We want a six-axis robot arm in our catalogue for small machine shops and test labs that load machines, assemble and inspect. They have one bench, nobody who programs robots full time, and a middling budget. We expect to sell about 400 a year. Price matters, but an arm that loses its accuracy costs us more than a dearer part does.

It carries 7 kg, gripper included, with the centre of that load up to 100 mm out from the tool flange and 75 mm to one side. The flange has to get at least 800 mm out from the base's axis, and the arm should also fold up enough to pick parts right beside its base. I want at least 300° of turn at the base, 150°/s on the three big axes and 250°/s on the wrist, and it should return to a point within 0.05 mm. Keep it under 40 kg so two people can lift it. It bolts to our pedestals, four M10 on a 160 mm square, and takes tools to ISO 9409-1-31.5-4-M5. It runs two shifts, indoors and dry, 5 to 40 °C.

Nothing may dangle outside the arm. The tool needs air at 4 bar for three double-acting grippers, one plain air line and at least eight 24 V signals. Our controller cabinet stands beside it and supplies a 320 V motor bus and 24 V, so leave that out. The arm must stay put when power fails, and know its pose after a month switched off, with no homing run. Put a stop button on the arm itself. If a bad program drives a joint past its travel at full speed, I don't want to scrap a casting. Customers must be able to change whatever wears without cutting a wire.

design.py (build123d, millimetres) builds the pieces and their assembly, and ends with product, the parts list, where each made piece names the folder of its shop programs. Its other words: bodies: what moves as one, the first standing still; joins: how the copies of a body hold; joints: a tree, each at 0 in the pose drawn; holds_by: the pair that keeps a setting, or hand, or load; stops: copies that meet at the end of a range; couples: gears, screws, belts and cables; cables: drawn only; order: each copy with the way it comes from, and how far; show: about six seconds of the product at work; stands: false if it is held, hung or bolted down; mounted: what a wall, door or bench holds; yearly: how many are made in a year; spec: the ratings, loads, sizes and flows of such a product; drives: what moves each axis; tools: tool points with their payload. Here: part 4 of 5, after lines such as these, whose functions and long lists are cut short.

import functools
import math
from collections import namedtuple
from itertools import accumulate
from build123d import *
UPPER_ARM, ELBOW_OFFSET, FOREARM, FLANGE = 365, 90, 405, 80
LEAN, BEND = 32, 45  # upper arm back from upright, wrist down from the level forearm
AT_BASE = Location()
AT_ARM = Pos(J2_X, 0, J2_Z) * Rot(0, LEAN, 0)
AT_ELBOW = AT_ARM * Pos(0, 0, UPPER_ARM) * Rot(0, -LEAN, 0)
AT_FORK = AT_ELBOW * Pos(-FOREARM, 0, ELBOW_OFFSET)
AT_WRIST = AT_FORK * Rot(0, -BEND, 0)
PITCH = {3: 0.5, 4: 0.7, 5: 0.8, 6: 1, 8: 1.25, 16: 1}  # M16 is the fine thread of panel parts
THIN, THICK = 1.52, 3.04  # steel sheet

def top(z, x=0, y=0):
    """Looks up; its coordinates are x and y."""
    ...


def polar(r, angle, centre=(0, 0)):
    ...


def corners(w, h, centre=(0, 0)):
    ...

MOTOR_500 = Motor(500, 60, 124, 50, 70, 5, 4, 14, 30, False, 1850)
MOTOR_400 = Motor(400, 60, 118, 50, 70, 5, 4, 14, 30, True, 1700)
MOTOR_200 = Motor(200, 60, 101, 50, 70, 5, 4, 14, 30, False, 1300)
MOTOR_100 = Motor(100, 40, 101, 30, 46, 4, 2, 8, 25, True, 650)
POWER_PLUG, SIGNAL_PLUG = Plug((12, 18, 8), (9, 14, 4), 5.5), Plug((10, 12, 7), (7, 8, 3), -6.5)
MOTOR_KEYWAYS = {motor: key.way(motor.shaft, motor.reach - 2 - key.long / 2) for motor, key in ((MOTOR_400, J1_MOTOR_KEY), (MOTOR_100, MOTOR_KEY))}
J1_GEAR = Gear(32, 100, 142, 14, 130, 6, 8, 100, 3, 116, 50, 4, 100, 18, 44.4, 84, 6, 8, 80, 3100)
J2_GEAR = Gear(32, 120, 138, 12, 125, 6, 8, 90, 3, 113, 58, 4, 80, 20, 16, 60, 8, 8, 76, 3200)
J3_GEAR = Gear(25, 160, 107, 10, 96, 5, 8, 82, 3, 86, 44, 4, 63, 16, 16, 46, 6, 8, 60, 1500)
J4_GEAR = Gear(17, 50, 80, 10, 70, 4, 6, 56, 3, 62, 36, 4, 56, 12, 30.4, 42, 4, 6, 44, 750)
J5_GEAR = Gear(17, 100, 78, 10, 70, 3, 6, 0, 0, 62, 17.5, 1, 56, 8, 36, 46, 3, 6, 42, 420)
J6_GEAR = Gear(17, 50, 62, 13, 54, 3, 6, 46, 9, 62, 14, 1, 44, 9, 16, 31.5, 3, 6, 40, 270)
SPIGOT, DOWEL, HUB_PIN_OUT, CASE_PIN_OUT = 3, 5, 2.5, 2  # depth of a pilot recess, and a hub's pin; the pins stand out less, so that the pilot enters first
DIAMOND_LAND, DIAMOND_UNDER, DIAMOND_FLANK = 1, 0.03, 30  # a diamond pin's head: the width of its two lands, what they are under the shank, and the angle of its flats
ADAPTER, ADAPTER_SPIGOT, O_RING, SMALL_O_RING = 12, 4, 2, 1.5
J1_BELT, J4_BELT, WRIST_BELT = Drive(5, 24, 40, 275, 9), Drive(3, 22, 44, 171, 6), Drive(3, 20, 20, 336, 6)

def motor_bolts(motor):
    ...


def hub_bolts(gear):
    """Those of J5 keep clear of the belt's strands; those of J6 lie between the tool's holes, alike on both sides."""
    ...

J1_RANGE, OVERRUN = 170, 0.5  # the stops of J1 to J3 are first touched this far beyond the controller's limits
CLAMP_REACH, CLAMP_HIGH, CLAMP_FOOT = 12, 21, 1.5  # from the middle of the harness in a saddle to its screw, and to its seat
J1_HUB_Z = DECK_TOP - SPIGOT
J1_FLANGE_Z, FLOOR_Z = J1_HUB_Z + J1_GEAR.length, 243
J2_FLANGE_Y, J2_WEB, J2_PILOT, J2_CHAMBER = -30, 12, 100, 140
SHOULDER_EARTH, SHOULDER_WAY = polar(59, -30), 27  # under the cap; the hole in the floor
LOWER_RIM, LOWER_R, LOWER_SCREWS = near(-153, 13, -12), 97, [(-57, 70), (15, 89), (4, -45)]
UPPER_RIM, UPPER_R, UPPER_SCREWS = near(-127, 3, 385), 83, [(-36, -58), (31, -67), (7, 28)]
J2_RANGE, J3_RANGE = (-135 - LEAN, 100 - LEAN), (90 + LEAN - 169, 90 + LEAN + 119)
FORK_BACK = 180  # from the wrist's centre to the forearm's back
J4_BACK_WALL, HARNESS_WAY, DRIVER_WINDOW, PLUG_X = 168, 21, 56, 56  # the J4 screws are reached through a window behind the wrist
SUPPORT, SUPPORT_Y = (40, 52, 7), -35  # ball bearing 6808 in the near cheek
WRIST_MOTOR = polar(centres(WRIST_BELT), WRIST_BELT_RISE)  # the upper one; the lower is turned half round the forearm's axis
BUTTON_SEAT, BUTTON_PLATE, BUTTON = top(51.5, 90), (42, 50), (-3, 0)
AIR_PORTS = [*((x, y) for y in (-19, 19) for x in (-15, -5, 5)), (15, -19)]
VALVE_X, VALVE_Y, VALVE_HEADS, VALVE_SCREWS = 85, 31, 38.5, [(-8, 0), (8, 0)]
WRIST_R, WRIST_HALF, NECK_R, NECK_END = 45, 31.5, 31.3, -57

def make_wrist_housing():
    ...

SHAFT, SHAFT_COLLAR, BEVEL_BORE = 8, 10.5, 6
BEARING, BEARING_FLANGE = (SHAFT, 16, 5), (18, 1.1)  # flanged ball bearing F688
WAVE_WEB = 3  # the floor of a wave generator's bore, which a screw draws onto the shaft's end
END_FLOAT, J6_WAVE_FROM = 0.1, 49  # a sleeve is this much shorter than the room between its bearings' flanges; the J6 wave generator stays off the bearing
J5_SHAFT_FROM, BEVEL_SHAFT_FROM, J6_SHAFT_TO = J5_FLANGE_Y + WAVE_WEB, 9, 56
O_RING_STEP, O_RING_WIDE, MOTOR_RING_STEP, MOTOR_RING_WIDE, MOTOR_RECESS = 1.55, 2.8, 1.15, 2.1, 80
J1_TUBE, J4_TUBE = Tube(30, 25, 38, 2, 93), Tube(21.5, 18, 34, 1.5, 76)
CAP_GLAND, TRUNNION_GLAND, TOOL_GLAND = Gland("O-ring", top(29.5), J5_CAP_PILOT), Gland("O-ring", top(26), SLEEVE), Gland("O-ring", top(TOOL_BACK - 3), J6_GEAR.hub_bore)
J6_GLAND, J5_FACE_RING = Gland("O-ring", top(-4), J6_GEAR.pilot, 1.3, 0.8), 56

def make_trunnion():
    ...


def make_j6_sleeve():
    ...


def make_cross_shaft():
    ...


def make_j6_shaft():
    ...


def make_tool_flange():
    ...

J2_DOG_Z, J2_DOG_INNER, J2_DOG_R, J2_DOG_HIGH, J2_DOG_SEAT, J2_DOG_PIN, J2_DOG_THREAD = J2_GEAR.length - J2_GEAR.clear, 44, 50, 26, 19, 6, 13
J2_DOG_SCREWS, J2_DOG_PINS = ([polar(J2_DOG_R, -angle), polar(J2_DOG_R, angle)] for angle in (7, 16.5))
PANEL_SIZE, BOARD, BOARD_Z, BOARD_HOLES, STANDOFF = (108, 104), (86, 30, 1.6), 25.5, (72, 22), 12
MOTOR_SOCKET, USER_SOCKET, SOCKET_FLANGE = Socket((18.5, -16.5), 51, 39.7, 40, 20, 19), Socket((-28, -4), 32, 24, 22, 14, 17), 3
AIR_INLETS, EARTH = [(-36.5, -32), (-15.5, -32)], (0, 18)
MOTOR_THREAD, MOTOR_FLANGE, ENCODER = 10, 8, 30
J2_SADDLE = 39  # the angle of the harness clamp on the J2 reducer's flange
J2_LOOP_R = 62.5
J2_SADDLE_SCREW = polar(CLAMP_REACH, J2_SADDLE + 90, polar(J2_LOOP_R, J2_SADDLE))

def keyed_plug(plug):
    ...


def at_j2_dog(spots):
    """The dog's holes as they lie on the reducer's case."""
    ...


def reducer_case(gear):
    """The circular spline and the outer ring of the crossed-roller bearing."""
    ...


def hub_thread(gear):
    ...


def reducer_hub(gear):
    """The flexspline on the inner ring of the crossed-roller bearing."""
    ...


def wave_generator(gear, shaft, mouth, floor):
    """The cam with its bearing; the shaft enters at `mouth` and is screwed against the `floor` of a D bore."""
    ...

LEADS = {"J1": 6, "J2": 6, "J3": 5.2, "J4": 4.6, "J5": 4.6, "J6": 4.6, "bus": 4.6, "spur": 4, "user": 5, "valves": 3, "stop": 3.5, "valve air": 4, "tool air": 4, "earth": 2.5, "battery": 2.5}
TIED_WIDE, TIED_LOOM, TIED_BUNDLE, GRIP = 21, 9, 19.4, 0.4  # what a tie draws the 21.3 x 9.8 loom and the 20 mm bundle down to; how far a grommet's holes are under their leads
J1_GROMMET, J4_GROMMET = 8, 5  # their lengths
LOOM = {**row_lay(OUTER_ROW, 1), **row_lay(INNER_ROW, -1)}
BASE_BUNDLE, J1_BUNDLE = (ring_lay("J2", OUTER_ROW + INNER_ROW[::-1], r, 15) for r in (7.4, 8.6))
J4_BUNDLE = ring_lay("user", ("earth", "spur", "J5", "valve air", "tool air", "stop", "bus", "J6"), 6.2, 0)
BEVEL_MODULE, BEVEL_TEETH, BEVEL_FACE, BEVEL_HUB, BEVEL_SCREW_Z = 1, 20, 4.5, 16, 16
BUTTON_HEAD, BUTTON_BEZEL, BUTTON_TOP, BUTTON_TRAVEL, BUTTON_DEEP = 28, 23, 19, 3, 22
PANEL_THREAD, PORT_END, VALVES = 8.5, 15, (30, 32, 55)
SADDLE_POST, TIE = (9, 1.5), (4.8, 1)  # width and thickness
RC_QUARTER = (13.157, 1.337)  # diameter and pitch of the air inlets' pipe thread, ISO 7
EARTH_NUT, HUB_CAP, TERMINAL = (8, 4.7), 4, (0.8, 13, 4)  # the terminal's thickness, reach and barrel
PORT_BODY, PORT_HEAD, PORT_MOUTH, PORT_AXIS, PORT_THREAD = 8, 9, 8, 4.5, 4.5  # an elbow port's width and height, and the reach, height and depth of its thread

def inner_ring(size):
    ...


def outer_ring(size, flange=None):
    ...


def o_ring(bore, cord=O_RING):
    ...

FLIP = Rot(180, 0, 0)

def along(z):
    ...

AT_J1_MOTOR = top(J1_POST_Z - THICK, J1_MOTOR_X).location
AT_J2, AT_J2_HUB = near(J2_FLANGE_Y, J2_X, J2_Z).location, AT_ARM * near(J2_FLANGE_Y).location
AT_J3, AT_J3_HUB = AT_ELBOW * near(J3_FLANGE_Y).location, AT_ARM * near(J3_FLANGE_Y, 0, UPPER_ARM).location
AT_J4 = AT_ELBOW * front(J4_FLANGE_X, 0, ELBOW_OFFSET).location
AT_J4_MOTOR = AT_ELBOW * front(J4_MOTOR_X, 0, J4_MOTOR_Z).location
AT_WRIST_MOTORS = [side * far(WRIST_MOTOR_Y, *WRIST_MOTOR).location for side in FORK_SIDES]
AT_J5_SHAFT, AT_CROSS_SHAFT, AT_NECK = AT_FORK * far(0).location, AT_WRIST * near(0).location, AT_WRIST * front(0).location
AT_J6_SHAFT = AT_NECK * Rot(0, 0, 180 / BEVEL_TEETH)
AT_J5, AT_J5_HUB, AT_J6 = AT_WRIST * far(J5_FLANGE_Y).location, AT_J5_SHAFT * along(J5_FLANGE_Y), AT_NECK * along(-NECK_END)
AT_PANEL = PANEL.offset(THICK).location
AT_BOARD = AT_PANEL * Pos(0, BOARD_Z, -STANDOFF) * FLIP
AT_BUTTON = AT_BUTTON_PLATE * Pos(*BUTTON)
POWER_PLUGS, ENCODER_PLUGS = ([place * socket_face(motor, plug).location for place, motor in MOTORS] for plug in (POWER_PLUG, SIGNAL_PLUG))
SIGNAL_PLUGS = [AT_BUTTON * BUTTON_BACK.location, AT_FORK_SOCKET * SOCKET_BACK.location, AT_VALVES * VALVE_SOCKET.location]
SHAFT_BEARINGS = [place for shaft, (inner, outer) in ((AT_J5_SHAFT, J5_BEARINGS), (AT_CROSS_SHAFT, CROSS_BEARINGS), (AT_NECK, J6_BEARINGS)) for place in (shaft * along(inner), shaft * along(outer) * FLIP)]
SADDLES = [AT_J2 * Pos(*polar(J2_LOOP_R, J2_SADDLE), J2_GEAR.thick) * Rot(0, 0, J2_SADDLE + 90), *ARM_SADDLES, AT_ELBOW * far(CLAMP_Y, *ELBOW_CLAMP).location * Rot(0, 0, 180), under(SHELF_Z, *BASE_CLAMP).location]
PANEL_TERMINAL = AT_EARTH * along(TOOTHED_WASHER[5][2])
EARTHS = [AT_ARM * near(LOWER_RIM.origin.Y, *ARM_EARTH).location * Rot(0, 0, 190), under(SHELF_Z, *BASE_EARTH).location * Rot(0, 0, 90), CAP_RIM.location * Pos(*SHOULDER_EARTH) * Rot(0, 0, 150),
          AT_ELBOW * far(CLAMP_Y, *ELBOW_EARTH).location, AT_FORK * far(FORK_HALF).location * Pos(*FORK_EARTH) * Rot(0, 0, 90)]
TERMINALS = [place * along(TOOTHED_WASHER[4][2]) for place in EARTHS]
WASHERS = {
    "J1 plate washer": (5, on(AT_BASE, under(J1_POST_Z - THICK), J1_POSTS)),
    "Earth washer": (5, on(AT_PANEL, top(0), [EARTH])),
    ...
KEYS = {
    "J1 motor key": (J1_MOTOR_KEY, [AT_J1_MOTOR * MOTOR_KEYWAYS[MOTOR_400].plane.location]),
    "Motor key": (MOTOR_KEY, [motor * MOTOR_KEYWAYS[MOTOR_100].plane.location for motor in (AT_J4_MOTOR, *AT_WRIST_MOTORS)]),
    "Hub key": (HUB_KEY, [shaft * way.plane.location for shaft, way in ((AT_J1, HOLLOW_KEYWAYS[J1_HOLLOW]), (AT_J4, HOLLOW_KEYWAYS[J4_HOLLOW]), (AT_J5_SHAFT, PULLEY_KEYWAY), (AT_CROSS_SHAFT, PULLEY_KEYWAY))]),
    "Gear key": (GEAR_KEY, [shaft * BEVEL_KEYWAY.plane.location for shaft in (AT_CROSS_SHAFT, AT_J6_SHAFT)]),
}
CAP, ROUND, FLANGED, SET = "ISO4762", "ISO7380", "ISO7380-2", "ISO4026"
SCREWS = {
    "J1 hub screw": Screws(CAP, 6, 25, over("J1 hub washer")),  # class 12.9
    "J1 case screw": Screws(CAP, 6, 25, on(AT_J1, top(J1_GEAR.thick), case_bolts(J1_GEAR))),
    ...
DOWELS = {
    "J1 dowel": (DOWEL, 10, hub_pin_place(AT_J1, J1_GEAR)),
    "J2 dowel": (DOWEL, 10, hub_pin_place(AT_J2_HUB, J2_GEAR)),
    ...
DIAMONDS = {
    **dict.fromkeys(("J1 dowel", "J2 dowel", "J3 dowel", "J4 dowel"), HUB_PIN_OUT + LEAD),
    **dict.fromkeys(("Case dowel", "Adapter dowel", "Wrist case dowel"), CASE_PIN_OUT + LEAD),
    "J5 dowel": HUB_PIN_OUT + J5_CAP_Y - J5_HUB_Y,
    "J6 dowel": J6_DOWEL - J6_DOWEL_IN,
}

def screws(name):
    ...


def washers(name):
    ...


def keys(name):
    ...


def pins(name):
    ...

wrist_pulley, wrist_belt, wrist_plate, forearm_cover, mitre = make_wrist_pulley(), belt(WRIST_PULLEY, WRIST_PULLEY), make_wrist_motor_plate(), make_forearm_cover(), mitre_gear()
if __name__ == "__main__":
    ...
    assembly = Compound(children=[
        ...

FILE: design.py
        AT_J5_HUB * reducer_hub(J5_GEAR),  # J5 flexspline-1
        AT_J5_HUB * wave_generator(J5_GEAR, SHAFT, J5_GEAR.length - J5_GEAR.hub_thick - 1, WAVE_WEB),  # J5 wave generator-1
        AT_WRIST * make_wrist_housing(),  # Wrist housing-1
        AT_CROSS_SHAFT * make_trunnion(),  # Trunnion-1
        AT_CROSS_SHAFT * along(-SUPPORT_Y) * outer_ring(SUPPORT),  # Support bearing outer ring-1
        AT_CROSS_SHAFT * along(-SUPPORT_Y) * inner_ring(SUPPORT),  # Support bearing inner ring-1
        AT_CROSS_SHAFT * make_cross_shaft(),  # Cross shaft-1
        *[shaft * mitre for shaft in (AT_CROSS_SHAFT, AT_J6_SHAFT)],  # Mitre gear
        AT_NECK * make_j6_sleeve(),  # J6 sleeve-1
        AT_J6_SHAFT * make_j6_shaft(),  # J6 shaft-1
        *[place * outer_ring(BEARING, BEARING_FLANGE) for place in SHAFT_BEARINGS],  # Shaft bearing outer ring
        *[place * inner_ring(BEARING) for place in SHAFT_BEARINGS],  # Shaft bearing inner ring
        AT_J6 * reducer_case(J6_GEAR),  # J6 circular spline-1
        AT_J6 * reducer_hub(J6_GEAR),  # J6 flexspline-1
        AT_J6_SHAFT * along(-NECK_END) * wave_generator(J6_GEAR, SHAFT, J6_WAVE_FROM + NECK_END, J6_SHAFT_TO + NECK_END),  # J6 wave generator-1
        AT_NECK * make_tool_flange(),  # Tool flange-1
        AT_J5 * along(MOTOR_RING_STEP / 2) * o_ring(J5_FACE_RING, SMALL_O_RING),  # J5 O-ring-1
        AT_J5_SHAFT * CAP_GLAND.plane.location * o_ring(CAP_GLAND.d - 2 * SMALL_O_RING, SMALL_O_RING),  # Cap O-ring-1
        AT_CROSS_SHAFT * TRUNNION_GLAND.plane.location * o_ring(TRUNNION_GLAND.d - 2 * SMALL_O_RING, SMALL_O_RING),  # Trunnion O-ring-1
        AT_J6 * J6_GLAND.plane.location * o_ring(J6_GLAND.d - 2, 1),  # J6 O-ring-1
        AT_NECK * TOOL_GLAND.plane.location * o_ring(TOOL_GLAND.d - 2 * SMALL_O_RING, SMALL_O_RING),  # Flange O-ring-1
        *[place * keyed_plug(POWER_PLUG) for place in POWER_PLUGS],  # Motor plug
        *[place * keyed_plug(SIGNAL_PLUG) for place in ENCODER_PLUGS],  # Encoder plug
        *[place * keyed_plug(SIGNAL_PLUG) for place in SIGNAL_PLUGS],  # Signal plug
        *pins("J1 dowel"),  # J1 dowel
        *pins("J2 dowel"),  # J2 dowel
        *pins("J3 dowel"),  # J3 dowel
        *pins("J4 dowel"),  # J4 dowel
        *pins("J5 dowel"),  # J5 dowel
        *pins("J6 dowel"),  # J6 dowel
        *pins("Case dowel"),  # Case dowel
        *pins("Adapter dowel"),  # Adapter dowel
        *pins("Wrist case dowel"),  # Wrist case dowel
        *pins("Buffer dowel"),  # Buffer dowel
        *pins("J2 dog pin"),  # J2 dog pin
        *pins("J3 dog pin"),  # J3 dog pin
        *keys("J1 motor key"),  # J1 motor key
        *keys("Motor key"),  # Motor key
        *keys("Hub key"),  # Hub key
        *keys("Gear key"),  # Gear key
        *washers("J1 plate washer"),  # J1 plate washer
        *washers("Earth washer"),  # Earth washer
        *washers("J4 bracket washer"),  # J4 bracket washer
        *washers("Wrist plate washer"),  # Wrist plate washer
        *washers("J1 hub washer"),  # J1 hub washer
        *washers("J2 hub washer"),  # J2 hub washer
        *washers("J3 hub washer"),  # J3 hub washer
        *screws("J1 hub screw"),  # J1 hub screw
        *screws("J1 case screw"),  # J1 case screw
        *screws("J1 stop screw"),  # J1 stop screw
        *screws("J1 motor screw"),  # J1 motor screw
        *screws("J1 plate screw"),  # J1 plate screw
        *screws("J1 motor set screw"),  # J1 motor set screw
        *screws("J1 reducer set screw"),  # J1 reducer set screw
        *screws("Bottom plate screw"),  # Bottom plate screw
        *screws("Panel screw"),  # Panel screw
        *screws("Connector screw"),  # Connector screw
        *screws("Earth screw"),  # Earth screw
        *screws("Board screw"),  # Board screw
        *screws("J2 case screw"),  # J2 case screw
        *screws("J2 dog screw"),  # J2 dog screw
        *screws("J2 motor screw"),  # J2 motor screw
        *screws("J2 shaft screw"),  # J2 shaft screw
        *screws("J2 hub screw"),  # J2 hub screw
        *screws("Cap screw"),  # Cap screw
        *screws("Oval plate screw"),  # Oval plate screw
        *screws("Index screw"),  # Index screw
        *screws("Saddle screw"),  # Saddle screw
        *screws("Arm earth screw"),  # Arm earth screw
        *screws("Stud"),  # Stud
        *screws("Lower cover screw"),  # Lower cover screw
        *screws("Upper cover screw"),  # Upper cover screw
        *screws("J3 case screw"),  # J3 case screw
        *screws("J3 motor screw"),  # J3 motor screw
        *screws("J3 shaft screw"),  # J3 shaft screw
        *screws("J3 hub screw"),  # J3 hub screw
        *screws("Elbow cover screw"),  # Elbow cover screw
        *screws("Eyebolt plug"),  # Eyebolt plug
        *screws("J4 case screw"),  # J4 case screw
        *screws("J4 motor screw"),  # J4 motor screw
        *screws("J4 bracket screw"),  # J4 bracket screw
        *screws("J4 motor set screw"),  # J4 motor set screw
        *screws("J4 reducer set screw"),  # J4 reducer set screw
        *screws("J4 hub screw"),  # J4 hub screw
        *screws("Valve screw"),  # Valve screw
        *screws("Wrist motor screw"),  # Wrist motor screw
        *screws("Wrist plate screw"),  # Wrist plate screw
        *screws("Wrist set screw"),  # Wrist set screw
        *screws("Forearm cover screw"),  # Forearm cover screw
        *screws("J5 hub screw"),  # J5 hub screw
        *screws("J5 case screw"),  # J5 case screw
        *screws("J5 shaft screw"),  # J5 shaft screw
        *screws("Trunnion screw"),  # Trunnion screw
        *screws("Gear set screw"),  # Gear set screw
        *screws("J6 sleeve screw"),  # J6 sleeve screw
        *screws("J6 case screw"),  # J6 case screw
        *screws("J6 shaft screw"),  # J6 shaft screw
        *screws("Flange screw"),  # Flange screw
    ])


# ---------------------------------------------------------------- harness
# It is made and tested on the bench with all its plugs. Behind the panel every lead has a service loop, so that the panel comes out 100 mm to change the cell.
# From a tie in the base it lies in a second loop, and twists over 500 mm up to the grommet above J1. It rolls round J2 and J3 as a flat loom in a U that is tied at both ends.
# From the elbow's tie it spans, clear of motor and casting, to the J4 tube, and twists about its own axis over 210 mm up to the grommet in the forearm.
# A slight bow gives the 1 mm by which the twist shortens it. Over that length the leads have no jackets: their 1 mm cores and screened pairs lie loose in a greased sleeve,
# and a core is sheared by 0.8 % at 190 degrees. They are drawn as whole leads
Station = namedtuple("Station", "body point way out lay")  # `out` is the direction of the lay's second coordinate
STATION_PITCH = 24
J2_LOOP_Y = (J2_FLANGE_Y - J2_GEAR.thick - CLAMP_HIGH, LOWER_RIM.origin.Y - CLAMP_FOOT + CLAMP_HIGH)
J3_LOOP_Y = (UPPER_RIM.origin.Y - CLAMP_FOOT + CLAMP_HIGH, -45)
J1_GROMMET_TOP, J4_GROMMET_FRONT = J1_FLANGE_Z + SPIGOT + J1_GROMMET, FORK_BACK - SPIGOT - J4_GROMMET
PORT_FOOT, PORTS, PAST_MOTORS = BUTTON_SEAT.origin.Z + THIN - PORT_END, [(BUTTON_SEAT.origin.X + x, y) for x, y in AIR_PORTS], WRIST_MOTOR[0] - 10
BOARD_PLUG = (-33, 0)
POWER, SIGNAL, AIR_TUBE, EARTH_WIRE = "black rubber", "grey rubber", "#3a78d0 plastic", "#7fae2e rubber"


def place_of(frame, *point):
    return (frame * Pos(*point)).position


def way_of(frame, *way):
    return place_of(frame, *way) - frame.position


def station(body, frame, point, way, out, lay=LOOM):
    way, out = way_of(frame, *way).normalized(), way_of(frame, *out)
    return Station(body, place_of(frame, *point), way, (out - way * out.dot(way)).normalized(), lay)


def circling(body, frame, rows):
    """The loom's stations round a joint: angle, radius, y, and how it heads round the joint and along y."""
    stations = []
    for angle, r, y, around, sideways in rows:
        c, s = polar(1, angle)
        stations.append(station(body, Pos(frame.position), (r * c, y, r * s), (-s * around, sideways, c * around), (c, 0, s)))
    return stations


def between(start, end, frame=AT_BASE, *points):
    """Stations on a spline from one station to another; the twist and the change of lay are spread evenly."""
    path = Edge.make_spline([start.point, *(place_of(frame, *point) for point in points), end.point], [start.way, end.way], scale=False)
    count = math.ceil(path.length / STATION_PITCH)
    ways = [path.tangent_at(k / count) for k in range(count + 1)]
    outs = list(accumulate(ways[1:], lambda out, way: (out - way * out.dot(way)).normalized(), initial=start.out))
    twist, stations = math.atan2(outs[-1].cross(end.out).dot(end.way), outs[-1].dot(end.out)), []
    for k in range(1, count):
        t = k / count
        lay = {name: [a + t * (b - a) for a, b in zip(start.lay[name], spot)] for name, spot in end.lay.items() if name in start.lay}
        stations.append(Station(start.body, path.position_at(t), ways[k], outs[k] * math.cos(t * twist) + ways[k].cross(outs[k]) * math.sin(t * twist), lay))
    return stations


BASE_TIE = station("base", SADDLES[4], (0, (TIED_BUNDLE - TIED_LOOM) / 2, CLAMP_HIGH), (-1, 0, 0), (0, 1, -1), BASE_BUNDLE)
AT_CONNECTOR = station("base", AT_PANEL, (*MOTOR_SOCKET.at, -MOTOR_SOCKET.inside), (0, 0, -1), (-1, 1, 0), BASE_BUNDLE)
SERVICE_LOOP = [AT_CONNECTOR, *between(AT_CONNECTOR, BASE_TIE, AT_BASE, (81, 7, 44), (69, -28, 38), (60, -49, 35), (40, -57, 34), (20, -49, 34), (12, -28, 35), (28, -1, 38), (47, 24, 41), (42, 48, 44))]
IN_J1 = [station("shoulder", AT_BASE, (0, 0, z), (0, 0, 1), (1, 0, 0), J1_BUNDLE) for z in (J1_GROMMET_TOP - J1_GROMMET - J1_TUBE.length - 3, J1_GROMMET_TOP)]
LOWER_TIE, UPPER_TIE, ELBOW_TIE = (station(body, SADDLES[k], (0, 0, CLAMP_HIGH), (way, 0, 0), (0, out, 0)) for body, k, way, out in (("upper arm", 1, -1, 1), ("upper arm", 2, 1, -1), ("elbow", 3, 1, 1)))

J2_LOOP = [
    *circling("shoulder", AT_ARM, [(16, 64, -60, 1, -0.1), *((angle, J2_LOOP_R, J2_LOOP_Y[0], 1, 0) for angle in (J2_SADDLE, 70, 100, 130, 155, 178)), (200, J2_LOOP_R, -73, 1, -1), (209, J2_LOOP_R, -98, 0, -1)]),
    *circling("upper arm", AT_ARM, [(201, 62, -123, -1, -1), *((angle, r, J2_LOOP_Y[1], -1, 0) for angle, r in ((176, 58), (146, 56), (118, 56)))]),
]
J3_LOOP = [
    *circling("upper arm", AT_ELBOW, [(196, 48, J3_LOOP_Y[0], -1, 0), (171, 52, J3_LOOP_Y[0], -1, 0), (146, 57.7, -96.5, -1, 1)]),
    *circling("elbow", AT_ELBOW, [(138, 59, -75, 0, 1), (147, 59, -54, 1, 1), *((angle, 59.5, J3_LOOP_Y[1], 1, 0) for angle in range(172, 383, 30))]),
]
IN_J4 = [station("forearm", AT_FORK, (x, 0, 0), (-1, 0, 0), (0, 0, 1), J4_BUNDLE) for x in (J4_GROMMET_FRONT + J4_GROMMET + J4_TUBE.length, J4_GROMMET_FRONT)]
THROUGH_J1 = [BASE_TIE, *between(BASE_TIE, IN_J1[0], AT_BASE, (-7, 39, 47), (-2, -28, 63), (35, -56, 76), (78, -24, 82), (74, 24, 83), (15, 24, 95)), *IN_J1]
TO_ARM = [*THROUGH_J1, *between(IN_J1[1], J2_LOOP[0], AT_BASE, (2, -20, 284), (-3, -52, 324)), *J2_LOOP, LOWER_TIE]
TO_ELBOW = [*TO_ARM, *between(LOWER_TIE, UPPER_TIE, AT_ARM, (-9, -123, 118), (30, -104, 264)), UPPER_TIE, *J3_LOOP, *between(J3_LOOP[-1], ELBOW_TIE, AT_ELBOW, (30, -40, 52), (6, -27, 70)), ELBOW_TIE]
THROUGH_J4 = [*between(ELBOW_TIE._replace(lay={**LOOM, "spur": LOOM["bus"]}), IN_J4[0], AT_ELBOW, (-88, -9, 98)), *IN_J4]
TO_FOREARM = TO_ELBOW + THROUGH_J4


# A lead is a list of marks: body, point and heading.
def lane(name, stations):
    return [(body, point + way.cross(out) * lay[name][0] + out * lay[name][1], way) for body, point, way, out, lay in stations]


def mark(body, frame, point, way):
    return [(body, place_of(frame, *point), way_of(frame, *way))]


def via(body, *points):
    """Points that a lead passes in a smooth curve."""
    return [(body, place_of({"upper arm": AT_ARM, "elbow": AT_ELBOW, "forearm": AT_FORK}.get(body, AT_BASE), *point), None) for point in points]


def bent(name, stations, *toward):
    """A lead's lane, and a quarter circle of three diameters' radius at its end."""
    marks, side, r = lane(name, stations), Vector(toward).normalized(), 3 * LEADS[name]
    body, point, way = marks[-1]
    return marks + [(body, point + (way * s + side * (1 - c)) * r, way * c + side * s) for c, s in (polar(1, angle) for angle in (30, 60, 90))]


def splice(name, at, way):
    """Where a spur leaves a lead."""
    return [(body, point, Vector(way)) for body, point, _ in lane(name, [at])]


def from_panel(spot, deep, aside=(0, 0)):
    return mark("base", AT_PANEL, (spot[0] + aside[0], spot[1] + aside[1], -deep), (0, 0, -1))


def from_motor_connector(*aside):
    return from_panel(MOTOR_SOCKET.at, MOTOR_SOCKET.inside, aside)


def from_cabinet(name):
    return lane(name, SERVICE_LOOP)


def joining(name, spot, deep, *points):
    """A lead from a fitting of its own, which joins the service loop at its far end."""
    return from_panel(spot, deep) + via("base", *points) + lane(name, SERVICE_LOOP[5:])


def to_plug(body, place, plug, way):
    """A lead's end on the face of a plug that it meets when it heads that way in the plug's own frame."""
    return mark(body, place * along(plug.body[2] / 2), [-w * size / 2 for w, size in zip(way, plug.body)], way)


def to_motor(body, axis, *way):
    return to_plug(body, POWER_PLUGS[axis - 1], POWER_PLUG, way)


def to_encoder(body, axis, *way):
    return to_plug(body, ENCODER_PLUGS[axis - 1], SIGNAL_PLUG, way)


def to_signal(k, *way):
    return to_plug("forearm", SIGNAL_PLUGS[k - 1], SIGNAL_PLUG, way)


def to_terminal(body, k):
    return mark(body, TERMINALS[k - 1], (TERMINAL[1], 0, TERMINAL[2] / 2), (-1, 0, 0))


def past_motors(y):
    return mark("forearm", AT_FORK, (PAST_MOTORS, y, 0), (-1, 0, 0))


def backward(marks):
    return [(body, point, -way) for body, point, way in marks]


def lead(name, finish, marks):
    through = []
    for k, (body, point, way) in enumerate(marks):
        if way is None:
            before, after = point - marks[k - 1][1], marks[k + 1][1] - point
            way = before / before.dot(before) + after / after.dot(after)
        through.append([body, [round(v, 2) for v in point], [round(v, 3) for v in way.normalized()]])
    return {"d": LEADS[name], "finish": finish, "through": through}


HARNESS = [
    lead("J1", POWER, from_motor_connector(11, -11) + via("base", (77, 24, 24), (60, -14, 16), (56, -48, 14), (27, -64, 13), (8, -41, 19), (6, -17, 23)) + to_motor("base", 1, 0, 0, -1)),
    lead("J2", POWER, from_cabinet("J2") + lane("J2", THROUGH_J1) + via("shoulder", (-2, 28, 280), (-26, 52, 334)) + to_motor("shoulder", 2, 0, -1, 0)),
    lead("J3", POWER, from_cabinet("J3") + bent("J3", TO_ELBOW, 0, 1, 0) + via("elbow", (-31, 19, 85), (-20, 24, 77), (-6, 34, 42)) + to_motor("elbow", 3, 0, -1, 0)),
    lead("J4", POWER, from_cabinet("J4") + bent("J4", TO_ELBOW, 0, 1, 0) + via("elbow", (-40, 36, 83), (-46, 46, 69), (-53, 41, 55)) + to_motor("elbow", 4, 0, 0, -1)),
    lead("J5", POWER, from_cabinet("J5") + bent("J5", TO_FOREARM, 0, -1, 0.2) + to_motor("forearm", 5, 0, -1, 0)),
    lead("J6", POWER, from_cabinet("J6") + bent("J6", TO_FOREARM, 0, 1, -0.3) + to_motor("forearm", 6, 0, -1, 0)),
    lead("bus", SIGNAL, from_cabinet("bus") + bent("bus", TO_FOREARM, 0, 1, -0.8) + via("forearm", (163, 28, -25)) + to_encoder("forearm", 6, 0, -1, 0)),
    lead("spur", SIGNAL, from_motor_connector(4, -15) + via("base", (88, 14, 26), (68, -18, 13), (62, -45, 10), (31, -74, 10), (1, -46, 12), (-1, -25, 20)) + to_encoder("base", 1, 0, 0, -1)),
    lead("spur", SIGNAL, splice("bus", TO_ARM[len(THROUGH_J1)], (-1, 0.5, 1)) + via("shoulder", (-36, 36, 310)) + to_encoder("shoulder", 2, 0, -1, 0)),
    lead("spur", SIGNAL, splice("bus", TO_ELBOW[-2], (0, 1, -0.5)) + via("elbow", (4, 20, 44)) + to_encoder("elbow", 3, 0, -1, 0)),
    lead("spur", SIGNAL, splice("bus", TO_ELBOW[-2], (-0.3, 1, -0.5)) + via("elbow", (-22, 13, 64)) + to_encoder("elbow", 4, 0, 1, 0)),
    lead("spur", SIGNAL, bent("spur", THROUGH_J4, 0, -1, 1.5) + via("forearm", (160, -18, 27)) + to_encoder("forearm", 5, 0, -1, 0)),
    lead("stop", "yellow rubber", from_cabinet("stop") + lane("stop", TO_FOREARM) + past_motors(-4.5) + via("forearm", (115, -4, 4), (105, -1, 20), (100, 0, 25)) + to_signal(1, -1, 0, 0)),
    lead("user", SIGNAL, joining("user", USER_SOCKET.at, USER_SOCKET.inside) + lane("user", TO_FOREARM) + past_motors(0) + via("forearm", (117, 0, -2), (104, 0, -20)) + to_signal(2, 0, 0, -1)),
    lead("valves", SIGNAL, past_motors(0) + via("forearm", (116, 3, -3), (106, 11, -16), (96, 11, -21)) + to_signal(3, 0, 1, 0)),
    lead("valve air", AIR_TUBE, joining("valve air", AIR_INLETS[0], PORT_END, (84, -43, 31)) + lane("valve air", TO_FOREARM) + past_motors(-9.5) + mark("forearm", AT_FORK, (VALVE_X + VALVES[0] / 2, -9.5, 0), (-1, 0, 0))),
    lead("tool air", AIR_TUBE, joining("tool air", AIR_INLETS[1], PORT_END) + lane("tool air", TO_FOREARM) + past_motors(-14) + via("forearm", (108, -17, 13)) + mark("forearm", AT_FORK, (*PORTS[6], PORT_FOOT), (0, 0, 1))),
    *(lead("valve air", AIR_TUBE, [end for z in (VALVES[1] / 2, PORT_FOOT) for end in mark("forearm", AT_FORK, (*port, z), (0, 0, 1))]) for port in PORTS[:6]),
    lead("battery", "red rubber", mark("base", AT_BOARD, (*BOARD_PLUG, BOARD[2]), (0, 0, 1)) + via("base", (104, -20, 78), (109, 4, 64)) + backward(from_motor_connector(-8, 13))),
    lead("earth", EARTH_WIRE, from_motor_connector(0, 15) + via("base", (111, 6, 70), (116, -15, 70), (121, -19, 69)) + mark("base", PANEL_TERMINAL, (TERMINAL[1], 0, TERMINAL[2] / 2), (-1, 0, 0))),
    lead("earth", EARTH_WIRE, from_motor_connector(8, 14) + via("base", (88, 14, 61), (70, -32, 54), (44, -55, 52), (20, -30, 54), (16, 14, 60), (3, 38, 63)) + to_terminal("base", 2)),
    lead("earth", EARTH_WIRE, from_cabinet("earth") + lane("earth", TO_FOREARM) + via("forearm", (158, 14, -1), (156, 31, -6), (161, 41, -9), (170, 46, -5)) + to_terminal("forearm", 5)),
    lead("earth", EARTH_WIRE, splice("earth", TO_ARM[len(THROUGH_J1)], (0, 1, 1)) + via("shoulder", (-33, 69, 358), (-41, 78, 354), (-41, 88, 354)) + to_terminal("shoulder", 3)),
    lead("earth", EARTH_WIRE, splice("earth", LOWER_TIE._replace(point=LOWER_TIE.point + LOWER_TIE.way * TIE[0]), (0, -1, 0)) + to_terminal("upper arm", 1)),
    lead("earth", EARTH_WIRE, splice("earth", TO_ELBOW[-2], (-0.5, 0, 1)) + via("elbow", (-24, -30, 104)) + to_terminal("elbow", 4)),
]


# ---------------------------------------------------------------- product
COUNTS = {"Motor plug": 6, "Encoder plug": 6, "Signal plug": 3, "Motor O-ring": 2, "Hub cap": 2, "Air inlet": 2, "Standoff": 4, "Harness saddle": 5, "Loom tie": 4, "Forearm cover": 2, "Air port": 7}
COUNTS.update({"Wrist motor plate": 2, "Wrist belt": 2, "Wrist motor": 2, "J2 buffer": 2, "J3 buffer": 2, **{name: len(entry[-1]) for name, entry in {**SCREWS, **WASHERS, **DOWELS, **KEYS}.items()}})
WHITE, BLUE, GREY, PALE = "#f0f0ea", "#2c4590", "#77777a", "#c8c8c6"
BRIGHT_SCREWS = ("Stud", "J6 case screw", "Eyebolt plug")
# The foundry delivers the castings solution treated and aged (T6), which the alloy's name leaves out
CASTING, BAR, STEEL, SHEET, LIGHT_SHEET = "aluminium A356", "aluminium 6061-T6", "steel C45", "steel DC01", "aluminium 5052-H32"
STRONG_BAR, MILD_STEEL, URETHANE = "aluminium 7075-T6", "mild steel S235", "TPU"
X, Y, Z = Vector(1, 0, 0), Vector(0, 1, 0), Vector(0, 0, 1)
NECK_WAY = way_of(AT_NECK, 0, 0, 1)
KEYED = [("J1 rotor", "J1 motor key", "J1 motor pulley"), ("J1 wave generator", "Hub key-1", "J1 reducer pulley"), ("J4 rotor", "Motor key-1", "J4 motor pulley"), ("J4 wave generator", "Hub key-2", "J4 reducer pulley"),
         ("Wrist rotor-1", "Motor key-2", "Wrist pulley-1"), ("Wrist rotor-2", "Motor key-3", "Wrist pulley-2"), ("J5 shaft", "Hub key-3", "Wrist pulley-3"), ("Cross shaft", "Hub key-4", "Wrist pulley-4"),
         ("Cross shaft", "Gear key-1", "Mitre gear-1"), ("J6 shaft", "Gear key-2", "Mitre gear-2")]


def every(*names):
    """All copies of these pieces; a name that ends in a number is one copy."""
    return [copy for name in names for copy in ([name] if name[-1].isdigit() else some(name, 1, COUNTS.get(name, 1)))]


def some(name, first, last):
    return [f"{name}-{k}" for k in range(first, last + 1)]


def plugs(axis):
    return [f"Motor plug-{axis}", f"Encoder plug-{axis}"]


def clamp(k):
    return [f"Harness saddle-{k}", f"Saddle screw-{k}", f"Loom tie-{k}"]


def earth(k):
    return [f"Arm earth lock washer-{k}", f"Earth terminal-{k}", f"Arm earth screw-{k}"]


def rounded(vector):
    return [round(v, 4) + 0 for v in vector]


def made(material, finish, *names):
    return {name: {"folder": name.lower().replace(" ", "_"), "material": material, "finish": finish} for name in names}


def threads(d, spots, z0, z1, male=False):
    return [{"male": male, "d": d, "pitch": PITCH[d], "from": rounded((*spot, z0)), "to": rounded((*spot, z1))} for spot in spots]


def bought(name, finish, material, grams, tapped=()):
    return {"bought": name, "finish": finish, "material": material, "grams": round(grams, 1), **({"threads": list(tapped)} if tapped else {})}


def bought_motor(joint, motor):
    name = f"AC servo motor {motor.watts} W 200 V, {motor.side} mm frame, {'tapped flange, ' * motor.tapped}{'keyway, ' * (motor in MOTOR_KEYWAYS)}shaft seal, with 24 V brake and 17-bit absolute bus encoder"
    flange, end = threads(motor.screw, motor_bolts(motor), 0, -MOTOR_THREAD) * motor.tapped, threads(5, [(0, 0)], motor.reach, motor.reach - 12) * (motor.shaft > SHAFT)
    return {f"{joint} motor": bought(name, "black paint", "aluminium", 0.85 * motor.grams, flange), f"{joint} rotor": bought(name, "steel", "steel", 0.15 * motor.grams, end)}


def bought_screw(name, standard, d, length, _):
    if standard == FLANGED:
        return bought(f"flanged button head screw ISO 7380-2 M{d}x{length}, with nylon patch", "zinc steel", "steel", 0.8, threads(d, [(0, 0)], 0, -length, True))
    return {"bought": f"{standard} M{d}x{length}", "finish": "zinc steel" if standard == ROUND or name in BRIGHT_SCREWS else "blackened steel"}


def bought_ring(bore, cord):
    return {"bought": f"ORING {bore}x{cord}"}


def socket_threads(socket):
    return threads(3, corners(socket.holes, socket.holes), 0, -SOCKET_FLANGE)


def bought_reducer(joint, gear, kind, finish="steel", tapped=()):
    name = f"strain wave reducer, size {gear.size}, {gear.ratio}:1, {kind}, grease packed, with crossed-roller bearing and seals"
    return {
        f"{joint} circular spline": bought(name, finish, "steel", 0.6 * gear.grams, tapped),
        f"{joint} flexspline": bought(name, finish, "steel", 0.25 * gear.grams, threads(gear.hub_screw, hub_bolts(gear), gear.length, gear.length - hub_thread(gear))),
        f"{joint} wave generator": bought(name, "steel", "steel", 0.15 * gear.grams),
    }


def bought_belt(drive, grams):
    return bought(f"timing belt HTD {drive.belt}-{drive.pitch}M-{drive.width}", "black rubber", "rubber", grams)


def panel_thread(d):
    return threads(d, [(0, 0)], 0, -PANEL_THREAD, True)


def hinge(name, carrier, body, frame, **words):
    return {"name": name, "type": "hinge", "on": carrier, "moves": body, "at": rounded(frame.position), "axis": rounded(way_of(frame, 0, 0, 1)), **words}


def strain_wave(joint, shaft, ratio, output):
    return {"follows": shaft, "drive": joint, "ratio": ratio, "between": every(f"{joint} wave generator", f"{joint} {output}"), "unit": True}


def belted(rotor, shaft, *copies):
    *pulleys, band = every(*copies)
    return {"follows": rotor, "drive": shaft, "between": pulleys, "belt": band}


def drive(joint, motor, rotor, rated, peak, speed, **words):
    return {"joint": joint, "by": every(motor, rotor), "rated": rated, "peak": peak, "speed": speed, "brake": True, **words}


def put(way, travel, *names):
    return {"put": [copy for name in names for copy in ([name] if name[0] == "@" else every(name))], "from": rounded(way), "travel": travel}


def first(*names):
    return {"put": every(*names)}


def drive_in(name, start=1, end=None):
    """Screws of one kind that go in side by side."""
    *_, length, places = SCREWS[name]
    return put(way_of(places[start - 1], 0, 0, 1), length + 4, *some(name, start, end or len(places)))


def key_in(name, k=1):
    return put(way_of(KEYS[name][1][k - 1], 0, 0, 1), 6, f"{name}-{k}")


def group(name, *steps):
    return {"group": name, "steps": list(steps)}


def reducer(joint):
    return [f"{joint} {part}" for part in ("circular spline", "flexspline", "wave generator")]


def laid_on(name):
    # A belt is laid over its pulleys by hand, then tensioned by sliding the motor
    return {"put": every(name), "in_place": "threaded"}


def tied(name):
    return {"put": every(name), "in_place": "tied"}


def brought(place, lift, way, *names):
    """Plugs are brought along `way` to their sockets, and pushed home."""
    return {"put": every(*names), "path": [rounded(way_of(place, 0, 0, lift)), rounded(way)]}


def plug_in(axis, way):
    return brought(POWER_PLUGS[axis - 1], POWER_PLUG.nose[2] + 0.5, way, f"Motor plug-{axis}", f"Encoder plug-{axis}")


def earthed(k, travel):
    way = way_of(EARTHS[k - 1], 0, 0, 1)
    return [put(way, travel, f"Arm earth lock washer-{k}"), put(way, travel, f"Earth terminal-{k}"), drive_in("Arm earth screw", k, k)]


def coaxial_drive(axis, travel):
    """The gear goes in from the arm's side and the motor from the other; a motor comes out again once its cover, the arm's cover, the hub cap and the shaft screw are off."""
    joint = f"J{axis}"
    if axis == 2:
        pinned = group("J2 stop dog", first("J2 stop dog"), put(Y, 20, "J2 dog pin"))
        gear = [put(-Y, travel, *reducer(joint)), drive_in("J2 case screw"), put(-Y, travel, "@J2 stop dog"), drive_in("J2 dog screw")]
    else:
        pinned = group("J3 reducer", first(*reducer(joint)), put(-Y, 50, "J3 dog pin"))
        gear = [put(-Y, travel, "@J3 reducer"), put(-Y, travel, "J3 stop dog"), drive_in("J3 case screw")]
    return [
        pinned,
        group(f"{joint} adapter", first(f"{joint} adapter"), put(-Y, 20, f"Adapter dowel-{axis - 1}"), put(-Y, 20, f"{joint} O-ring")),
        put(-Y, travel, f"@{joint} adapter"), *gear,
        group(f"{joint} motor", first(f"{joint} motor", f"{joint} rotor"), put(-Y, 40, f"Motor O-ring-{axis - 1}")),
        put(Y, 150, f"@{joint} motor"), drive_in(f"{joint} motor screw"), drive_in(f"{joint} shaft screw"), put(-Y, 20, f"Hub cap-{axis - 1}"), plug_in(axis, 70 * Y),
    ]


def cartridge(name, sleeve, shaft, bearing, way, *more):
    """The first bearing is pressed onto the shaft on the bench, the second with the shaft's other end on the anvil; neither through its balls."""
    rings = [[f"Shaft bearing {ring} ring-{k}" for ring in ("outer", "inner")] for k in (bearing, bearing + 1)]
    return group(name, first(shaft), put(-way, 25, *rings[0]), put(way, 45, sleeve), put(way, 25, *rings[1]), *more)


def wrist_motor(k, way):
    pair = (2 * k - 1, 2 * k)
    return [
        group(f"wrist motor {k}", first(f"Wrist motor-{k}", f"Wrist rotor-{k}"),
              put(way, 30, f"Wrist motor plate-{k}"), drive_in("Wrist motor screw", *pair), key_in("Motor key", k + 1), put(way, 20, f"Wrist pulley-{k}"), drive_in("Wrist set screw", k, k)),
        put(way, 130, f"@wrist motor {k}"), put(way, 20, *some("Wrist plate washer", *pair)), drive_in("Wrist plate screw", *pair), laid_on(f"Wrist belt-{k}"), plug_in(4 + k, -40 * way),
    ]


product = {
    "name": "Six-axis articulated robot arm",
    "yearly": 400,
    "pieces": {
        **made(CASTING, f"{BLUE} paint", "Base"),
        **made(CASTING, f"{WHITE} paint", "Shoulder", "Upper arm", "Elbow housing", "Forearm", "Wrist housing"),
        **made("ABS", f"{WHITE} plastic", "Shoulder cap", "Lower arm cover", "Upper arm cover", "Elbow cover", "Forearm cover"),
        **made(BAR, "aluminium", "J2 adapter", "J3 adapter", "J5 bearing cap", "J6 sleeve", "J1 motor pulley", "J1 reducer pulley", "J4 motor pulley", "J4 reducer pulley", "Wrist pulley"),
        **made(STEEL, "blackened steel", "Trunnion", "J5 shaft", "Cross shaft", "J6 shaft", "Tool flange", "J2 stop dog"),
        **made(STRONG_BAR, "aluminium", "J3 stop dog"),
        **made(MILD_STEEL, "blackened steel", "J1 stop tongue"),
        **made(URETHANE, "black plastic", "J2 buffer", "J3 buffer"),  # polyurethane of 74 Shore D, hard enough to mill
        **made("acetal (POM)", "white plastic", "J1 cable tube", "J4 cable tube"),
        **made(SHEET, "zinc steel", "Connector panel", "Bottom plate", "J1 motor plate", "Button plate"),
        **made(LIGHT_SHEET, "aluminium", "J4 motor bracket", "Wrist motor plate"),  # they lead the small motors' heat into the castings
        **made(SHEET, f"{GREY} paint", "Oval plate"),
        **made(SHEET, f"{PALE} paint", "Top plate"),
        **made("FR4", "green plastic", "Battery board"),
        **bought_motor("J1", MOTOR_400), **bought_motor("J2", MOTOR_500), **bought_motor("J3", MOTOR_200), **bought_motor("J4", MOTOR_100), **bought_motor("Wrist", MOTOR_100),
        **bought_reducer("J1", J1_GEAR, "hollow shaft with keyway"),
        **bought_reducer("J2", J2_GEAR, "cup type, case tapped and reamed for a clamp and a stop",
                         tapped=threads(4, [J2_SADDLE_SCREW], J2_GEAR.thick, J2_GEAR.thick - 9) + threads(6, at_j2_dog(J2_DOG_SCREWS), J2_DOG_Z, J2_DOG_Z - J2_DOG_THREAD)),
        **bought_reducer("J3", J3_GEAR, "cup type, flange reamed for a stop"),
        **bought_reducer("J4", J4_GEAR, "hollow shaft with keyway"),
        **bought_reducer("J5", J5_GEAR, "flat type"),
        **bought_reducer("J6", J6_GEAR, "flat type", "blackened steel"),
        "J1 belt": bought_belt(J1_BELT, 10), "J4 belt": bought_belt(J4_BELT, 3), "Wrist belt": bought_belt(WRIST_BELT, 5),
        "Mitre gear": bought("mitre gear, module 1, 20 teeth, bore 6 with keyway, hardened", "steel", "steel", 18, [{"male": False, "d": 3, "pitch": PITCH[3], "from": [-BEVEL_HUB / 2, 0, BEVEL_SCREW_Z], "to": [-BEVEL_BORE / 2, 0, BEVEL_SCREW_Z]}]),
        "Shaft bearing outer ring": bought("flanged ball bearing F688-2RS C3 8x16x5", "steel", "steel", 3), "Shaft bearing inner ring": bought("flanged ball bearing F688-2RS C3 8x16x5", "steel", "steel", 1),
        "Support bearing outer ring": bought("ball bearing 6808-2RS 40x52x7", "steel", "steel", 20), "Support bearing inner ring": bought("ball bearing 6808-2RS 40x52x7", "steel", "steel", 13),
        "J2 O-ring": bought_ring(J2_GEAR.pilot, O_RING), "J3 O-ring": bought_ring(J3_GEAR.pilot, O_RING), "Motor O-ring": bought_ring(MOTOR_400.pilot, SMALL_O_RING),
        "J5 O-ring": bought_ring(J5_FACE_RING, SMALL_O_RING), "J6 O-ring": bought_ring(J6_GLAND.d - 2, 1),
        **{f"{name} O-ring": bought_ring(round(gland.d - 2 * SMALL_O_RING), SMALL_O_RING) for name, gland in (("Cap", CAP_GLAND), ("Trunnion", TRUNNION_GLAND), ("Flange", TOOL_GLAND))},
        "Hub cap": bought(f"rubber-coated sealing cap {J2_GEAR.hub_bore}x{HUB_CAP}, NBR", "black rubber", "rubber", 2),
        "J1 grommet": bought(f"slit multi-hole cable grommet for a {SHOULDER_WAY} mm bore, {len(J1_BUNDLE)} leads", "black rubber", "rubber", 4),
        "Harness grommet": bought(f"slit multi-hole cable grommet for a {HARNESS_WAY} mm bore, {len(J4_BUNDLE)} leads", "black rubber", "rubber", 2),
        "Earth nut": {"bought": "ISO4032 M5"},
        "Earth lock washer": bought("toothed lock washer DIN 6797 A5.3", "zinc steel", "steel", 0.2), "Arm earth lock washer": bought("toothed lock washer DIN 6797 A4.3", "zinc steel", "steel", 0.1),
        "Earth terminal": bought("crimp ring terminal M4, 1 mm2, tinned", "steel", "copper", 0.6), "Panel earth terminal": bought("crimp ring terminal M5, 1 mm2, tinned", "steel", "copper", 0.8),
        "Motor connector": bought("round socket, shell size 28, 19 power contacts 250 V 13 A and 30 signal contacts, with earthed shell and cable clamp", "dark grey paint", "aluminium", 110, socket_threads(MOTOR_SOCKET)),
        "User connector": bought("round signal socket, 24 contacts, 24 V 1 A, with cable clamp", "steel", "aluminium", 35, socket_threads(USER_SOCKET)),
        "Forearm connector": bought("flush push-pull signal socket M16, 10 contacts, 24 V 1 A", "steel", "brass", 20, panel_thread(16)),
        "Air inlet": bought("bulkhead union M16x1, Rc 1/4 port to 4 mm tube", "steel", "brass", 30, [{"male": False, "d": RC_QUARTER[0], "pitch": RC_QUARTER[1], "from": [0, 0, 12], "to": [0, 0, 2]}, *panel_thread(16)]),
        "Window plug": bought(f"blanking plug for a {DRIVER_WINDOW} mm hole", "light grey rubber", "rubber", 20),
        "Air port": bought("swivel elbow air port, M5 female to a barb for 4 mm tube", "steel", "brass", 6,
                           [*panel_thread(5), {"male": False, "d": 5, "pitch": PITCH[5], "from": [0, PORT_MOUTH, PORT_AXIS], "to": [0, PORT_MOUTH - PORT_THREAD, PORT_AXIS]}]),
        "Valve block": bought("manifold with three 5/2 double solenoid valves, 24 V 0.35 W, silenced exhausts", "light grey plastic", "aluminium", 140, threads(4, VALVE_SCREWS, 0, 11)),  # the spent air is cold, and leaves by the forearm's seams
        "Stop button": bought("emergency stop switch 16 mm, latching, two NC contacts 24 V 1 A", "#c0281e plastic", "PA6", 14, panel_thread(16)),
        "Stop button head": bought("emergency stop switch 16 mm, latching, two NC contacts 24 V 1 A", "#c0281e plastic", "PA6", 5),
        "Motor plug": bought("keyed plug for motor and brake, 6 contacts, 250 V 9 A", "black plastic", "PA6", 4),
        "Encoder plug": bought("keyed plug, screened, 10 contacts, 24 V 1 A", "black plastic", "PA6", 2),
        "Signal plug": bought("keyed plug, screened, 10 contacts, 24 V 1 A", "black plastic", "PA6", 2),
        "Harness saddle": bought("steel angle mount for a cable tie, for an M4 screw", "steel", "steel", 5),
        **{name: bought(f"cable tie {TIE[0]} x 120, PA66, 220 N", "black plastic", "PA6", 0.6) for name in ("Loom tie", "Bundle tie")},
        "Standoff": {"bought": f"STANDOFF M3x{STANDOFF}"},
        "Cell holder": bought("holder for one AA cell, Keystone 2460", "black plastic", "PA6", 5),
        "Backup cell": bought("lithium cell AA, 3.6 V", "steel", "steel", 18),
        **{name: bought_screw(name, *entry) for name, entry in SCREWS.items()},
        **{name: {"bought": f"ISO7089 M{d}"} for name, (d, _) in WASHERS.items()},
        **{name: {"bought": f"ISO2338 {d}x{length}"} for name, (d, length, _) in DOWELS.items() if name.endswith("dowel") and name not in DIAMONDS},
        **{name: bought(f"diamond dowel pin {d} m6 x {length}, hardened and ground, head {d - DIAMOND_UNDER:g}x{DIAMONDS[name]:g}", "steel", "steel", d * d * length / 162) for name, (d, length, _) in DOWELS.items() if name in DIAMONDS},
        **{name: bought(f"hardened dowel pin ISO 8734 {d}x{length}", "steel", "steel", d * d * length / 162) for name, (d, length, _) in DOWELS.items() if name.endswith("pin")},
        **{name: bought(f"parallel key DIN 6885 A {key.wide}x{key.wide}x{key.long}", "steel", "steel", key.wide**2 * key.long / 135) for name, (key, _) in KEYS.items()},
    },
    "bodies": {
        "base": every("Base"),
        "J1 rotor": every("J1 rotor", "J1 motor key", "J1 motor pulley", "J1 motor set screw"),
        "J1 input": every("J1 wave generator", "Hub key-1", "J1 reducer pulley", "J1 reducer set screw"),
        "shoulder": every("Shoulder", "Shoulder cap", "Cap screw", "Oval plate", "Oval plate screw", "Index screw", "J1 circular spline", "J1 case screw", "Case dowel-1", "J1 cable tube", "J1 grommet",
                          "J2 motor", *plugs(2), "J2 adapter", "Adapter dowel-1", "J2 motor screw", "Motor O-ring-1", "J2 O-ring", "J2 circular spline", "J2 case screw", "J2 stop dog", "J2 dog screw", "J2 dog pin", *clamp(1), *earth(3)),
        "J2 rotor": every("J2 rotor", "J2 wave generator", "J2 shaft screw"),
        "upper arm": every("Upper arm", "Lower arm cover", "Lower cover screw", "Upper arm cover", "Upper cover screw", "Stud", "J2 flexspline", "J2 hub screw", "J2 dowel", "J3 flexspline", "J3 hub screw", "J3 dowel",
                           "J2 hub washer", "J3 hub washer", "Hub cap", "J2 buffer", "J3 buffer", "Buffer dowel", *clamp(2), *clamp(3), *earth(1)),
        "elbow": every("Elbow housing", "Elbow cover", "Elbow cover screw", "Top plate", "Eyebolt plug", *plugs(3), *plugs(4), *clamp(4), *earth(4),
                       "J3 motor", "J3 adapter", "Adapter dowel-2", "J3 motor screw", "Motor O-ring-2", "J3 O-ring", "J3 circular spline", "J3 case screw", "J3 stop dog", "J3 dog pin",
                       "J4 motor", "J4 motor bracket", "J4 motor screw", "J4 bracket screw", "J4 bracket washer", "J4 belt", "J4 circular spline", "J4 case screw", "Case dowel-2"),
        "J3 rotor": every("J3 rotor", "J3 wave generator", "J3 shaft screw"),
        "J4 rotor": every("J4 rotor", "Motor key-1", "J4 motor pulley", "J4 motor set screw"),
        "J4 input": every("J4 wave generator", "Hub key-2", "J4 reducer pulley", "J4 reducer set screw"),
        "forearm": every("Forearm", "Forearm cover", "Forearm cover screw", "J4 flexspline", "J4 hub screw", "J4 dowel", "J4 cable tube", "Harness grommet", "Window plug", "Button plate", "Stop button", "Air port", "Forearm connector", "Valve block", "Valve screw",
                         "Wrist motor", *plugs(5), *plugs(6), "Signal plug", *earth(5), "Wrist motor plate", "Wrist motor screw", "Wrist plate screw", "Wrist plate washer", "Wrist belt", "J5 flexspline", "J5 bearing cap",
                         "J5 hub screw", "J5 dowel", "Cap O-ring", "Support bearing outer ring", *some("Shaft bearing outer ring", 1, 2)),
        "stop button": every("Stop button head"),
        "J5 rotor": every("Wrist rotor-1", "Motor key-2", "Wrist pulley-1", "Wrist set screw-1"),
        "J6 rotor": every("Wrist rotor-2", "Motor key-3", "Wrist pulley-2", "Wrist set screw-2"),
        "J5 input": every("J5 shaft", "J5 wave generator", "J5 shaft screw", "Hub key-3", "Wrist pulley-3", "Wrist set screw-3", *some("Shaft bearing inner ring", 1, 2)),
        "wrist": every("Wrist housing", "J5 circular spline", "J5 case screw", "Trunnion", "Trunnion screw", "Support bearing inner ring", "J6 sleeve", "J6 circular spline", "J6 case screw", *some("Shaft bearing outer ring", 3, 6),
                       "J6 sleeve screw", "Wrist case dowel", "J5 O-ring", "J6 O-ring", "Trunnion O-ring"),
        "cross shaft": every("Cross shaft", "Gear key-1", "Mitre gear-1", "Gear set screw-1", "Hub key-4", "Wrist pulley-4", "Wrist set screw-4", *some("Shaft bearing inner ring", 3, 4)),
        "J6 input": every("J6 shaft", "Gear key-2", "Mitre gear-2", "Gear set screw-2", "J6 wave generator", "J6 shaft screw", *some("Shaft bearing inner ring", 5, 6)),
        "flange": every("J6 flexspline", "J6 dowel", "Tool flange", "Flange screw", "Flange O-ring"),
    },
    "joins": [
        *([*every(name, seat), "press"] for name, seat in (
            ("J1 dowel", "Base"), ("J2 dowel", "Upper arm"), ("J3 dowel", "Upper arm"), ("J4 dowel", "Forearm"), ("J5 dowel", "J5 bearing cap"), ("J6 dowel", "J6 flexspline"),
            ("Case dowel-1", "Shoulder"), ("Case dowel-2", "Elbow housing"), ("Adapter dowel-1", "J2 adapter"), ("Adapter dowel-2", "J3 adapter"), ("Wrist case dowel-1", "Wrist housing"), ("Wrist case dowel-2", "Wrist housing"),
            ("Hub cap-1", "J2 flexspline"), ("Hub cap-2", "J3 flexspline"), ("J1 grommet", "Shoulder"), ("Harness grommet", "Forearm"), ("Support bearing outer ring", "Forearm"))),
        *([pin, seat, "press"] for name, seat in (("J2 dog pin", "J2 stop dog-1"), ("J3 dog pin", "J3 circular spline-1")) for pin in every(name)),
        *(join for shaft, key, hub in KEYED for join in ([*every(key, shaft), "press"], [*every(hub, shaft), "glue"])),
        *([pin, "Upper arm-1", "press"] for pin in every("Buffer dowel")),
        *([pad, pin, "press"] for pad, pin in zip(every("J2 buffer", "J3 buffer"), every("Buffer dowel"))),
        *([tie, angle, "tie"] for tie, angle in zip(every("Loom tie", "Bundle tie"), every("Harness saddle"))),
        # Each wrist bearing is pressed on one ring only; the other slips, and is held by retaining compound
        ["Support bearing inner ring-1", "Trunnion-1", "glue"],
        *([f"Shaft bearing outer ring-{k + 1}", ("J5 bearing cap-1", "Trunnion-1", "J6 sleeve-1")[k // 2], "glue"] for k in range(6)),
        *([f"Shaft bearing inner ring-{k + 1}", ("J5 shaft-1", "Cross shaft-1", "J6 shaft-1")[k // 2], "press"] for k in range(6)),
        *([copy, "Connector panel-1", "press"] for copy in every("Standoff")),  # they clinch themselves into the sheet
        ["Cell holder-1", "Battery board-1", "press"], ["Backup cell-1", "Cell holder-1", "press"],  # the holder is also soldered, on the bench before the board is screwed to the panel, though the order lists it later
        # Each plug also latches in its socket; the latch is not drawn
        *([plug, motor, "press"] for k, motor in enumerate(every("J1 motor", "J2 motor", "J3 motor", "J4 motor", "Wrist motor")) for plug in plugs(k + 1)),
        *([plug, socket, "press"] for plug, socket in zip(every("Signal plug"), every("Stop button", "Forearm connector", "Valve block"))),
        ["Window plug-1", "Forearm-1", "press"],
        ["Top plate-1", "Elbow housing-1", "glue"],
    ],

    "joints": [
        hinge("J1", "base", "shoulder", top(J1_HUB_Z).location, range=[-J1_RANGE, J1_RANGE]),
        hinge("J2", "shoulder", "upper arm", AT_J2 * FLIP, range=list(J2_RANGE)),
        hinge("J3", "upper arm", "elbow", AT_J3 * FLIP, range=list(J3_RANGE)),
        hinge("J4", "elbow", "forearm", AT_J4, range=[-190, 190]),
        hinge("J5", "forearm", "wrist", AT_J5_SHAFT, range=[BEND - 120, BEND + 120]),
        hinge("J6", "wrist", "flange", AT_J6, range=[-360, 360]),
        hinge("J1 input", "base", "J1 input", top(J1_HUB_Z).location),
        hinge("J1 rotor", "base", "J1 rotor", AT_J1_MOTOR),
        hinge("J2 rotor", "shoulder", "J2 rotor", AT_J2 * FLIP),
        hinge("J3 rotor", "elbow", "J3 rotor", AT_J3 * FLIP),
        hinge("J4 input", "elbow", "J4 input", AT_J4),
        hinge("J4 rotor", "elbow", "J4 rotor", AT_J4_MOTOR),
        hinge("J5 input", "forearm", "J5 input", AT_J5_HUB),
        hinge("J5 rotor", "forearm", "J5 rotor", AT_WRIST_MOTORS[0]),
        hinge("J6 input", "wrist", "J6 input", AT_J6),
        hinge("cross shaft", "wrist", "cross shaft", AT_CROSS_SHAFT),
        hinge("J6 rotor", "forearm", "J6 rotor", AT_WRIST_MOTORS[1]),
        {"name": "stop", "type": "slide", "on": "forearm", "moves": "stop button", "at": rounded(AT_BUTTON.position), "axis": [0, 0, -1], "range": [0, BUTTON_TRAVEL], "holds_by": every("Stop button head", "Stop button")},
    ],
    "stops": [{"joint": "stop", "at": end, "between": every("Stop button head", "Stop button")} for end in (0, BUTTON_TRAVEL)],
    # Where the circular spline is the output, the wave generator turns with it; where the flexspline is, against it.
    "couples": [
        strain_wave("J1", "J1 input", J1_GEAR.ratio + 1, "circular spline"),
        belted("J1 rotor", "J1 input", "J1 motor pulley", "J1 reducer pulley", "J1 belt"),
        strain_wave("J2", "J2 rotor", -J2_GEAR.ratio, "flexspline"),
        strain_wave("J3", "J3 rotor", J3_GEAR.ratio, "flexspline"),
        strain_wave("J4", "J4 input", -J4_GEAR.ratio, "flexspline"),
        belted("J4 rotor", "J4 input", "J4 motor pulley", "J4 reducer pulley", "J4 belt"),
        strain_wave("J5", "J5 input", J5_GEAR.ratio + 1, "circular spline"),
        belted("J5 rotor", "J5 input", "Wrist pulley-1", "Wrist pulley-3", "Wrist belt-1"),
        strain_wave("J6", "J6 input", -J6_GEAR.ratio, "flexspline"),
        {"follows": "cross shaft", "drive": "J6 input", "ratio": -1, "between": ["Mitre gear-1", "Mitre gear-2"]},
        # The J6 belt lies on the forearm, so its motor also turns once for each turn of J5; the couple leaves that out
        belted("J6 rotor", "cross shaft", "Wrist pulley-2", "Wrist pulley-4", "Wrist belt-2"),
    ],
    # The motor's torque through its gearing at 65 to 75 %, or the reducer's limit where that is less.
    # At top speed the motors run at 4000 to 5330 rpm, and no reducer's input runs over its limit in grease (size 32: 4800 rpm).
    "drives": [
        drive("J1", "J1 motor", "J1 rotor", 148, 430, 175),
        drive("J2", "J2 motor", "J2 rotor", 142, 425, 200),
        drive("J3", "J3 motor", "J3 rotor", 71, 214, 200),
        drive("J4", "J4 motor", "J4 rotor", 21, 44, 300),
        drive("J5", "Wrist motor-1", "Wrist rotor-1", 16, 37, 300),
        drive("J6", "Wrist motor-2", "Wrist rotor-2", 10, 23, 480, **{"with": "J5"}),
    ],
    "tools": [{"on": "Tool flange-1", "at": rounded(place_of(AT_NECK, 0, 0, FLANGE)), "payload_kg": 7}],
    # The controller stands in its own cabinet, which fuses each rail. They come in at the motor connector:
    #   motor bus, 320 V DC, as three phases from six drives, each of which limits its motor's current and trips on overload:
    #     J1 2.8 A (8.5 A peak), J2 3 A (9), J3 1.6 A (4.9), J4 to J6 0.9 A (2.8)
    #   brakes, 24 V 0.3 A each from the brake relay, and 12 V once they are lifted, which leaves 1.8 W in each motor
    #   leads 1 to 6 carry the phases, earth and brake of J1 to J6, to plugs of their own
    #   encoders, 5 V 0.6 A, on one serial bus to the controller: lead 7 ends at J6, and spurs 8 to 12 reach J1 to J5
    #   lead 13, stop loop, 24 V, two channels: the button's contacts drop the motor contactor and the brake relay
    #   lead 14, from the user connector: ten user wires of 1 A and the valves' 24 V; the six coils and their common leave it before its plug, as spur 15 to the valves
    #   tubes 16 to 23, air to 4 bar: to the valves, straight to the seventh port, and from the valves to six ports
    #   lead 24, 3.6 V 0.3 mA, from the battery board to the encoders' back-up pins; its capacitor bridges 10 minutes while the cell is changed
    #   protective earth, 1 mm2, under toothed washers on bare metal: lead 25 to the panel's earth screw, 26 to the base, 27 to the forearm, and spurs 28 to 30 to shoulder, upper arm and elbow
    # The J4 belt goes round the harness, and is passed over the forearm's plugs; that of J1 over the connectors, which come off the panel inward.
    # The greased sleeve round the loops and the splices of the spurs are not drawn, and the tubes have no bore
    "cables": HARNESS,
    "order": [
        first("Base"), put(Z, 20, "J1 dowel"), put(Z, 40, "J1 stop tongue"), drive_in("J1 stop screw"), put(-Z, 90, "Harness saddle-5"), drive_in("Saddle screw", 5, 5), *earthed(2, 80),
        group("J1 reducer", first(*reducer("J1")), put(Z, 100, "J1 cable tube"), key_in("Hub key", 1), put(-Z, 30, "J1 reducer pulley"), drive_in("J1 reducer set screw")),
        group("shoulder", first("Shoulder"), put(-Z, 45, "Case dowel-1", "J1 grommet"), put(-Z, 50, "@J1 reducer"), drive_in("J1 case screw")),
        put(Z, 90, "@shoulder"), put(-Z, 170, "J1 hub washer"), drive_in("J1 hub screw"),
        group("J1 motor", first("J1 motor", "J1 rotor"), put(Z, 40, "J1 motor plate"), drive_in("J1 motor screw"), key_in("J1 motor key"), put(Z, 25, "J1 motor pulley"), drive_in("J1 motor set screw")),
        {"put": ["@J1 motor"], "path": [[0, 0, -16], [10, 0, 0], [0, 0, -160]]}, put(-Z, 140, "J1 plate washer"), drive_in("J1 plate screw"), laid_on("J1 belt"), plug_in(1, -50 * Z), tied("Bundle tie"),
        *coaxial_drive(2, 80), *earthed(3, 20), put(-Y, 50, "Harness saddle-1"), drive_in("Saddle screw", 1, 1), tied("Loom tie-1"),
        group("upper arm", first("Upper arm"), put(Y, 45, "J2 dowel", "J3 dowel", "Buffer dowel"), put(Y, 45, "J2 buffer", "J3 buffer"),
              put(-Y, 50, *some("Harness saddle", 2, 3)), drive_in("Saddle screw", 2, 3), drive_in("Stud"), *earthed(1, 30)),
        put(-Y, 40, "@upper arm"), put(-Y, 55, "J2 hub washer"), drive_in("J2 hub screw"), tied("Loom tie-2"), tied("Loom tie-3"),
        group("J4 reducer", first(*reducer("J4")), key_in("Hub key", 2), put(X, 20, "J4 reducer pulley"), drive_in("J4 reducer set screw"), put(-X, 85, "J4 cable tube")),
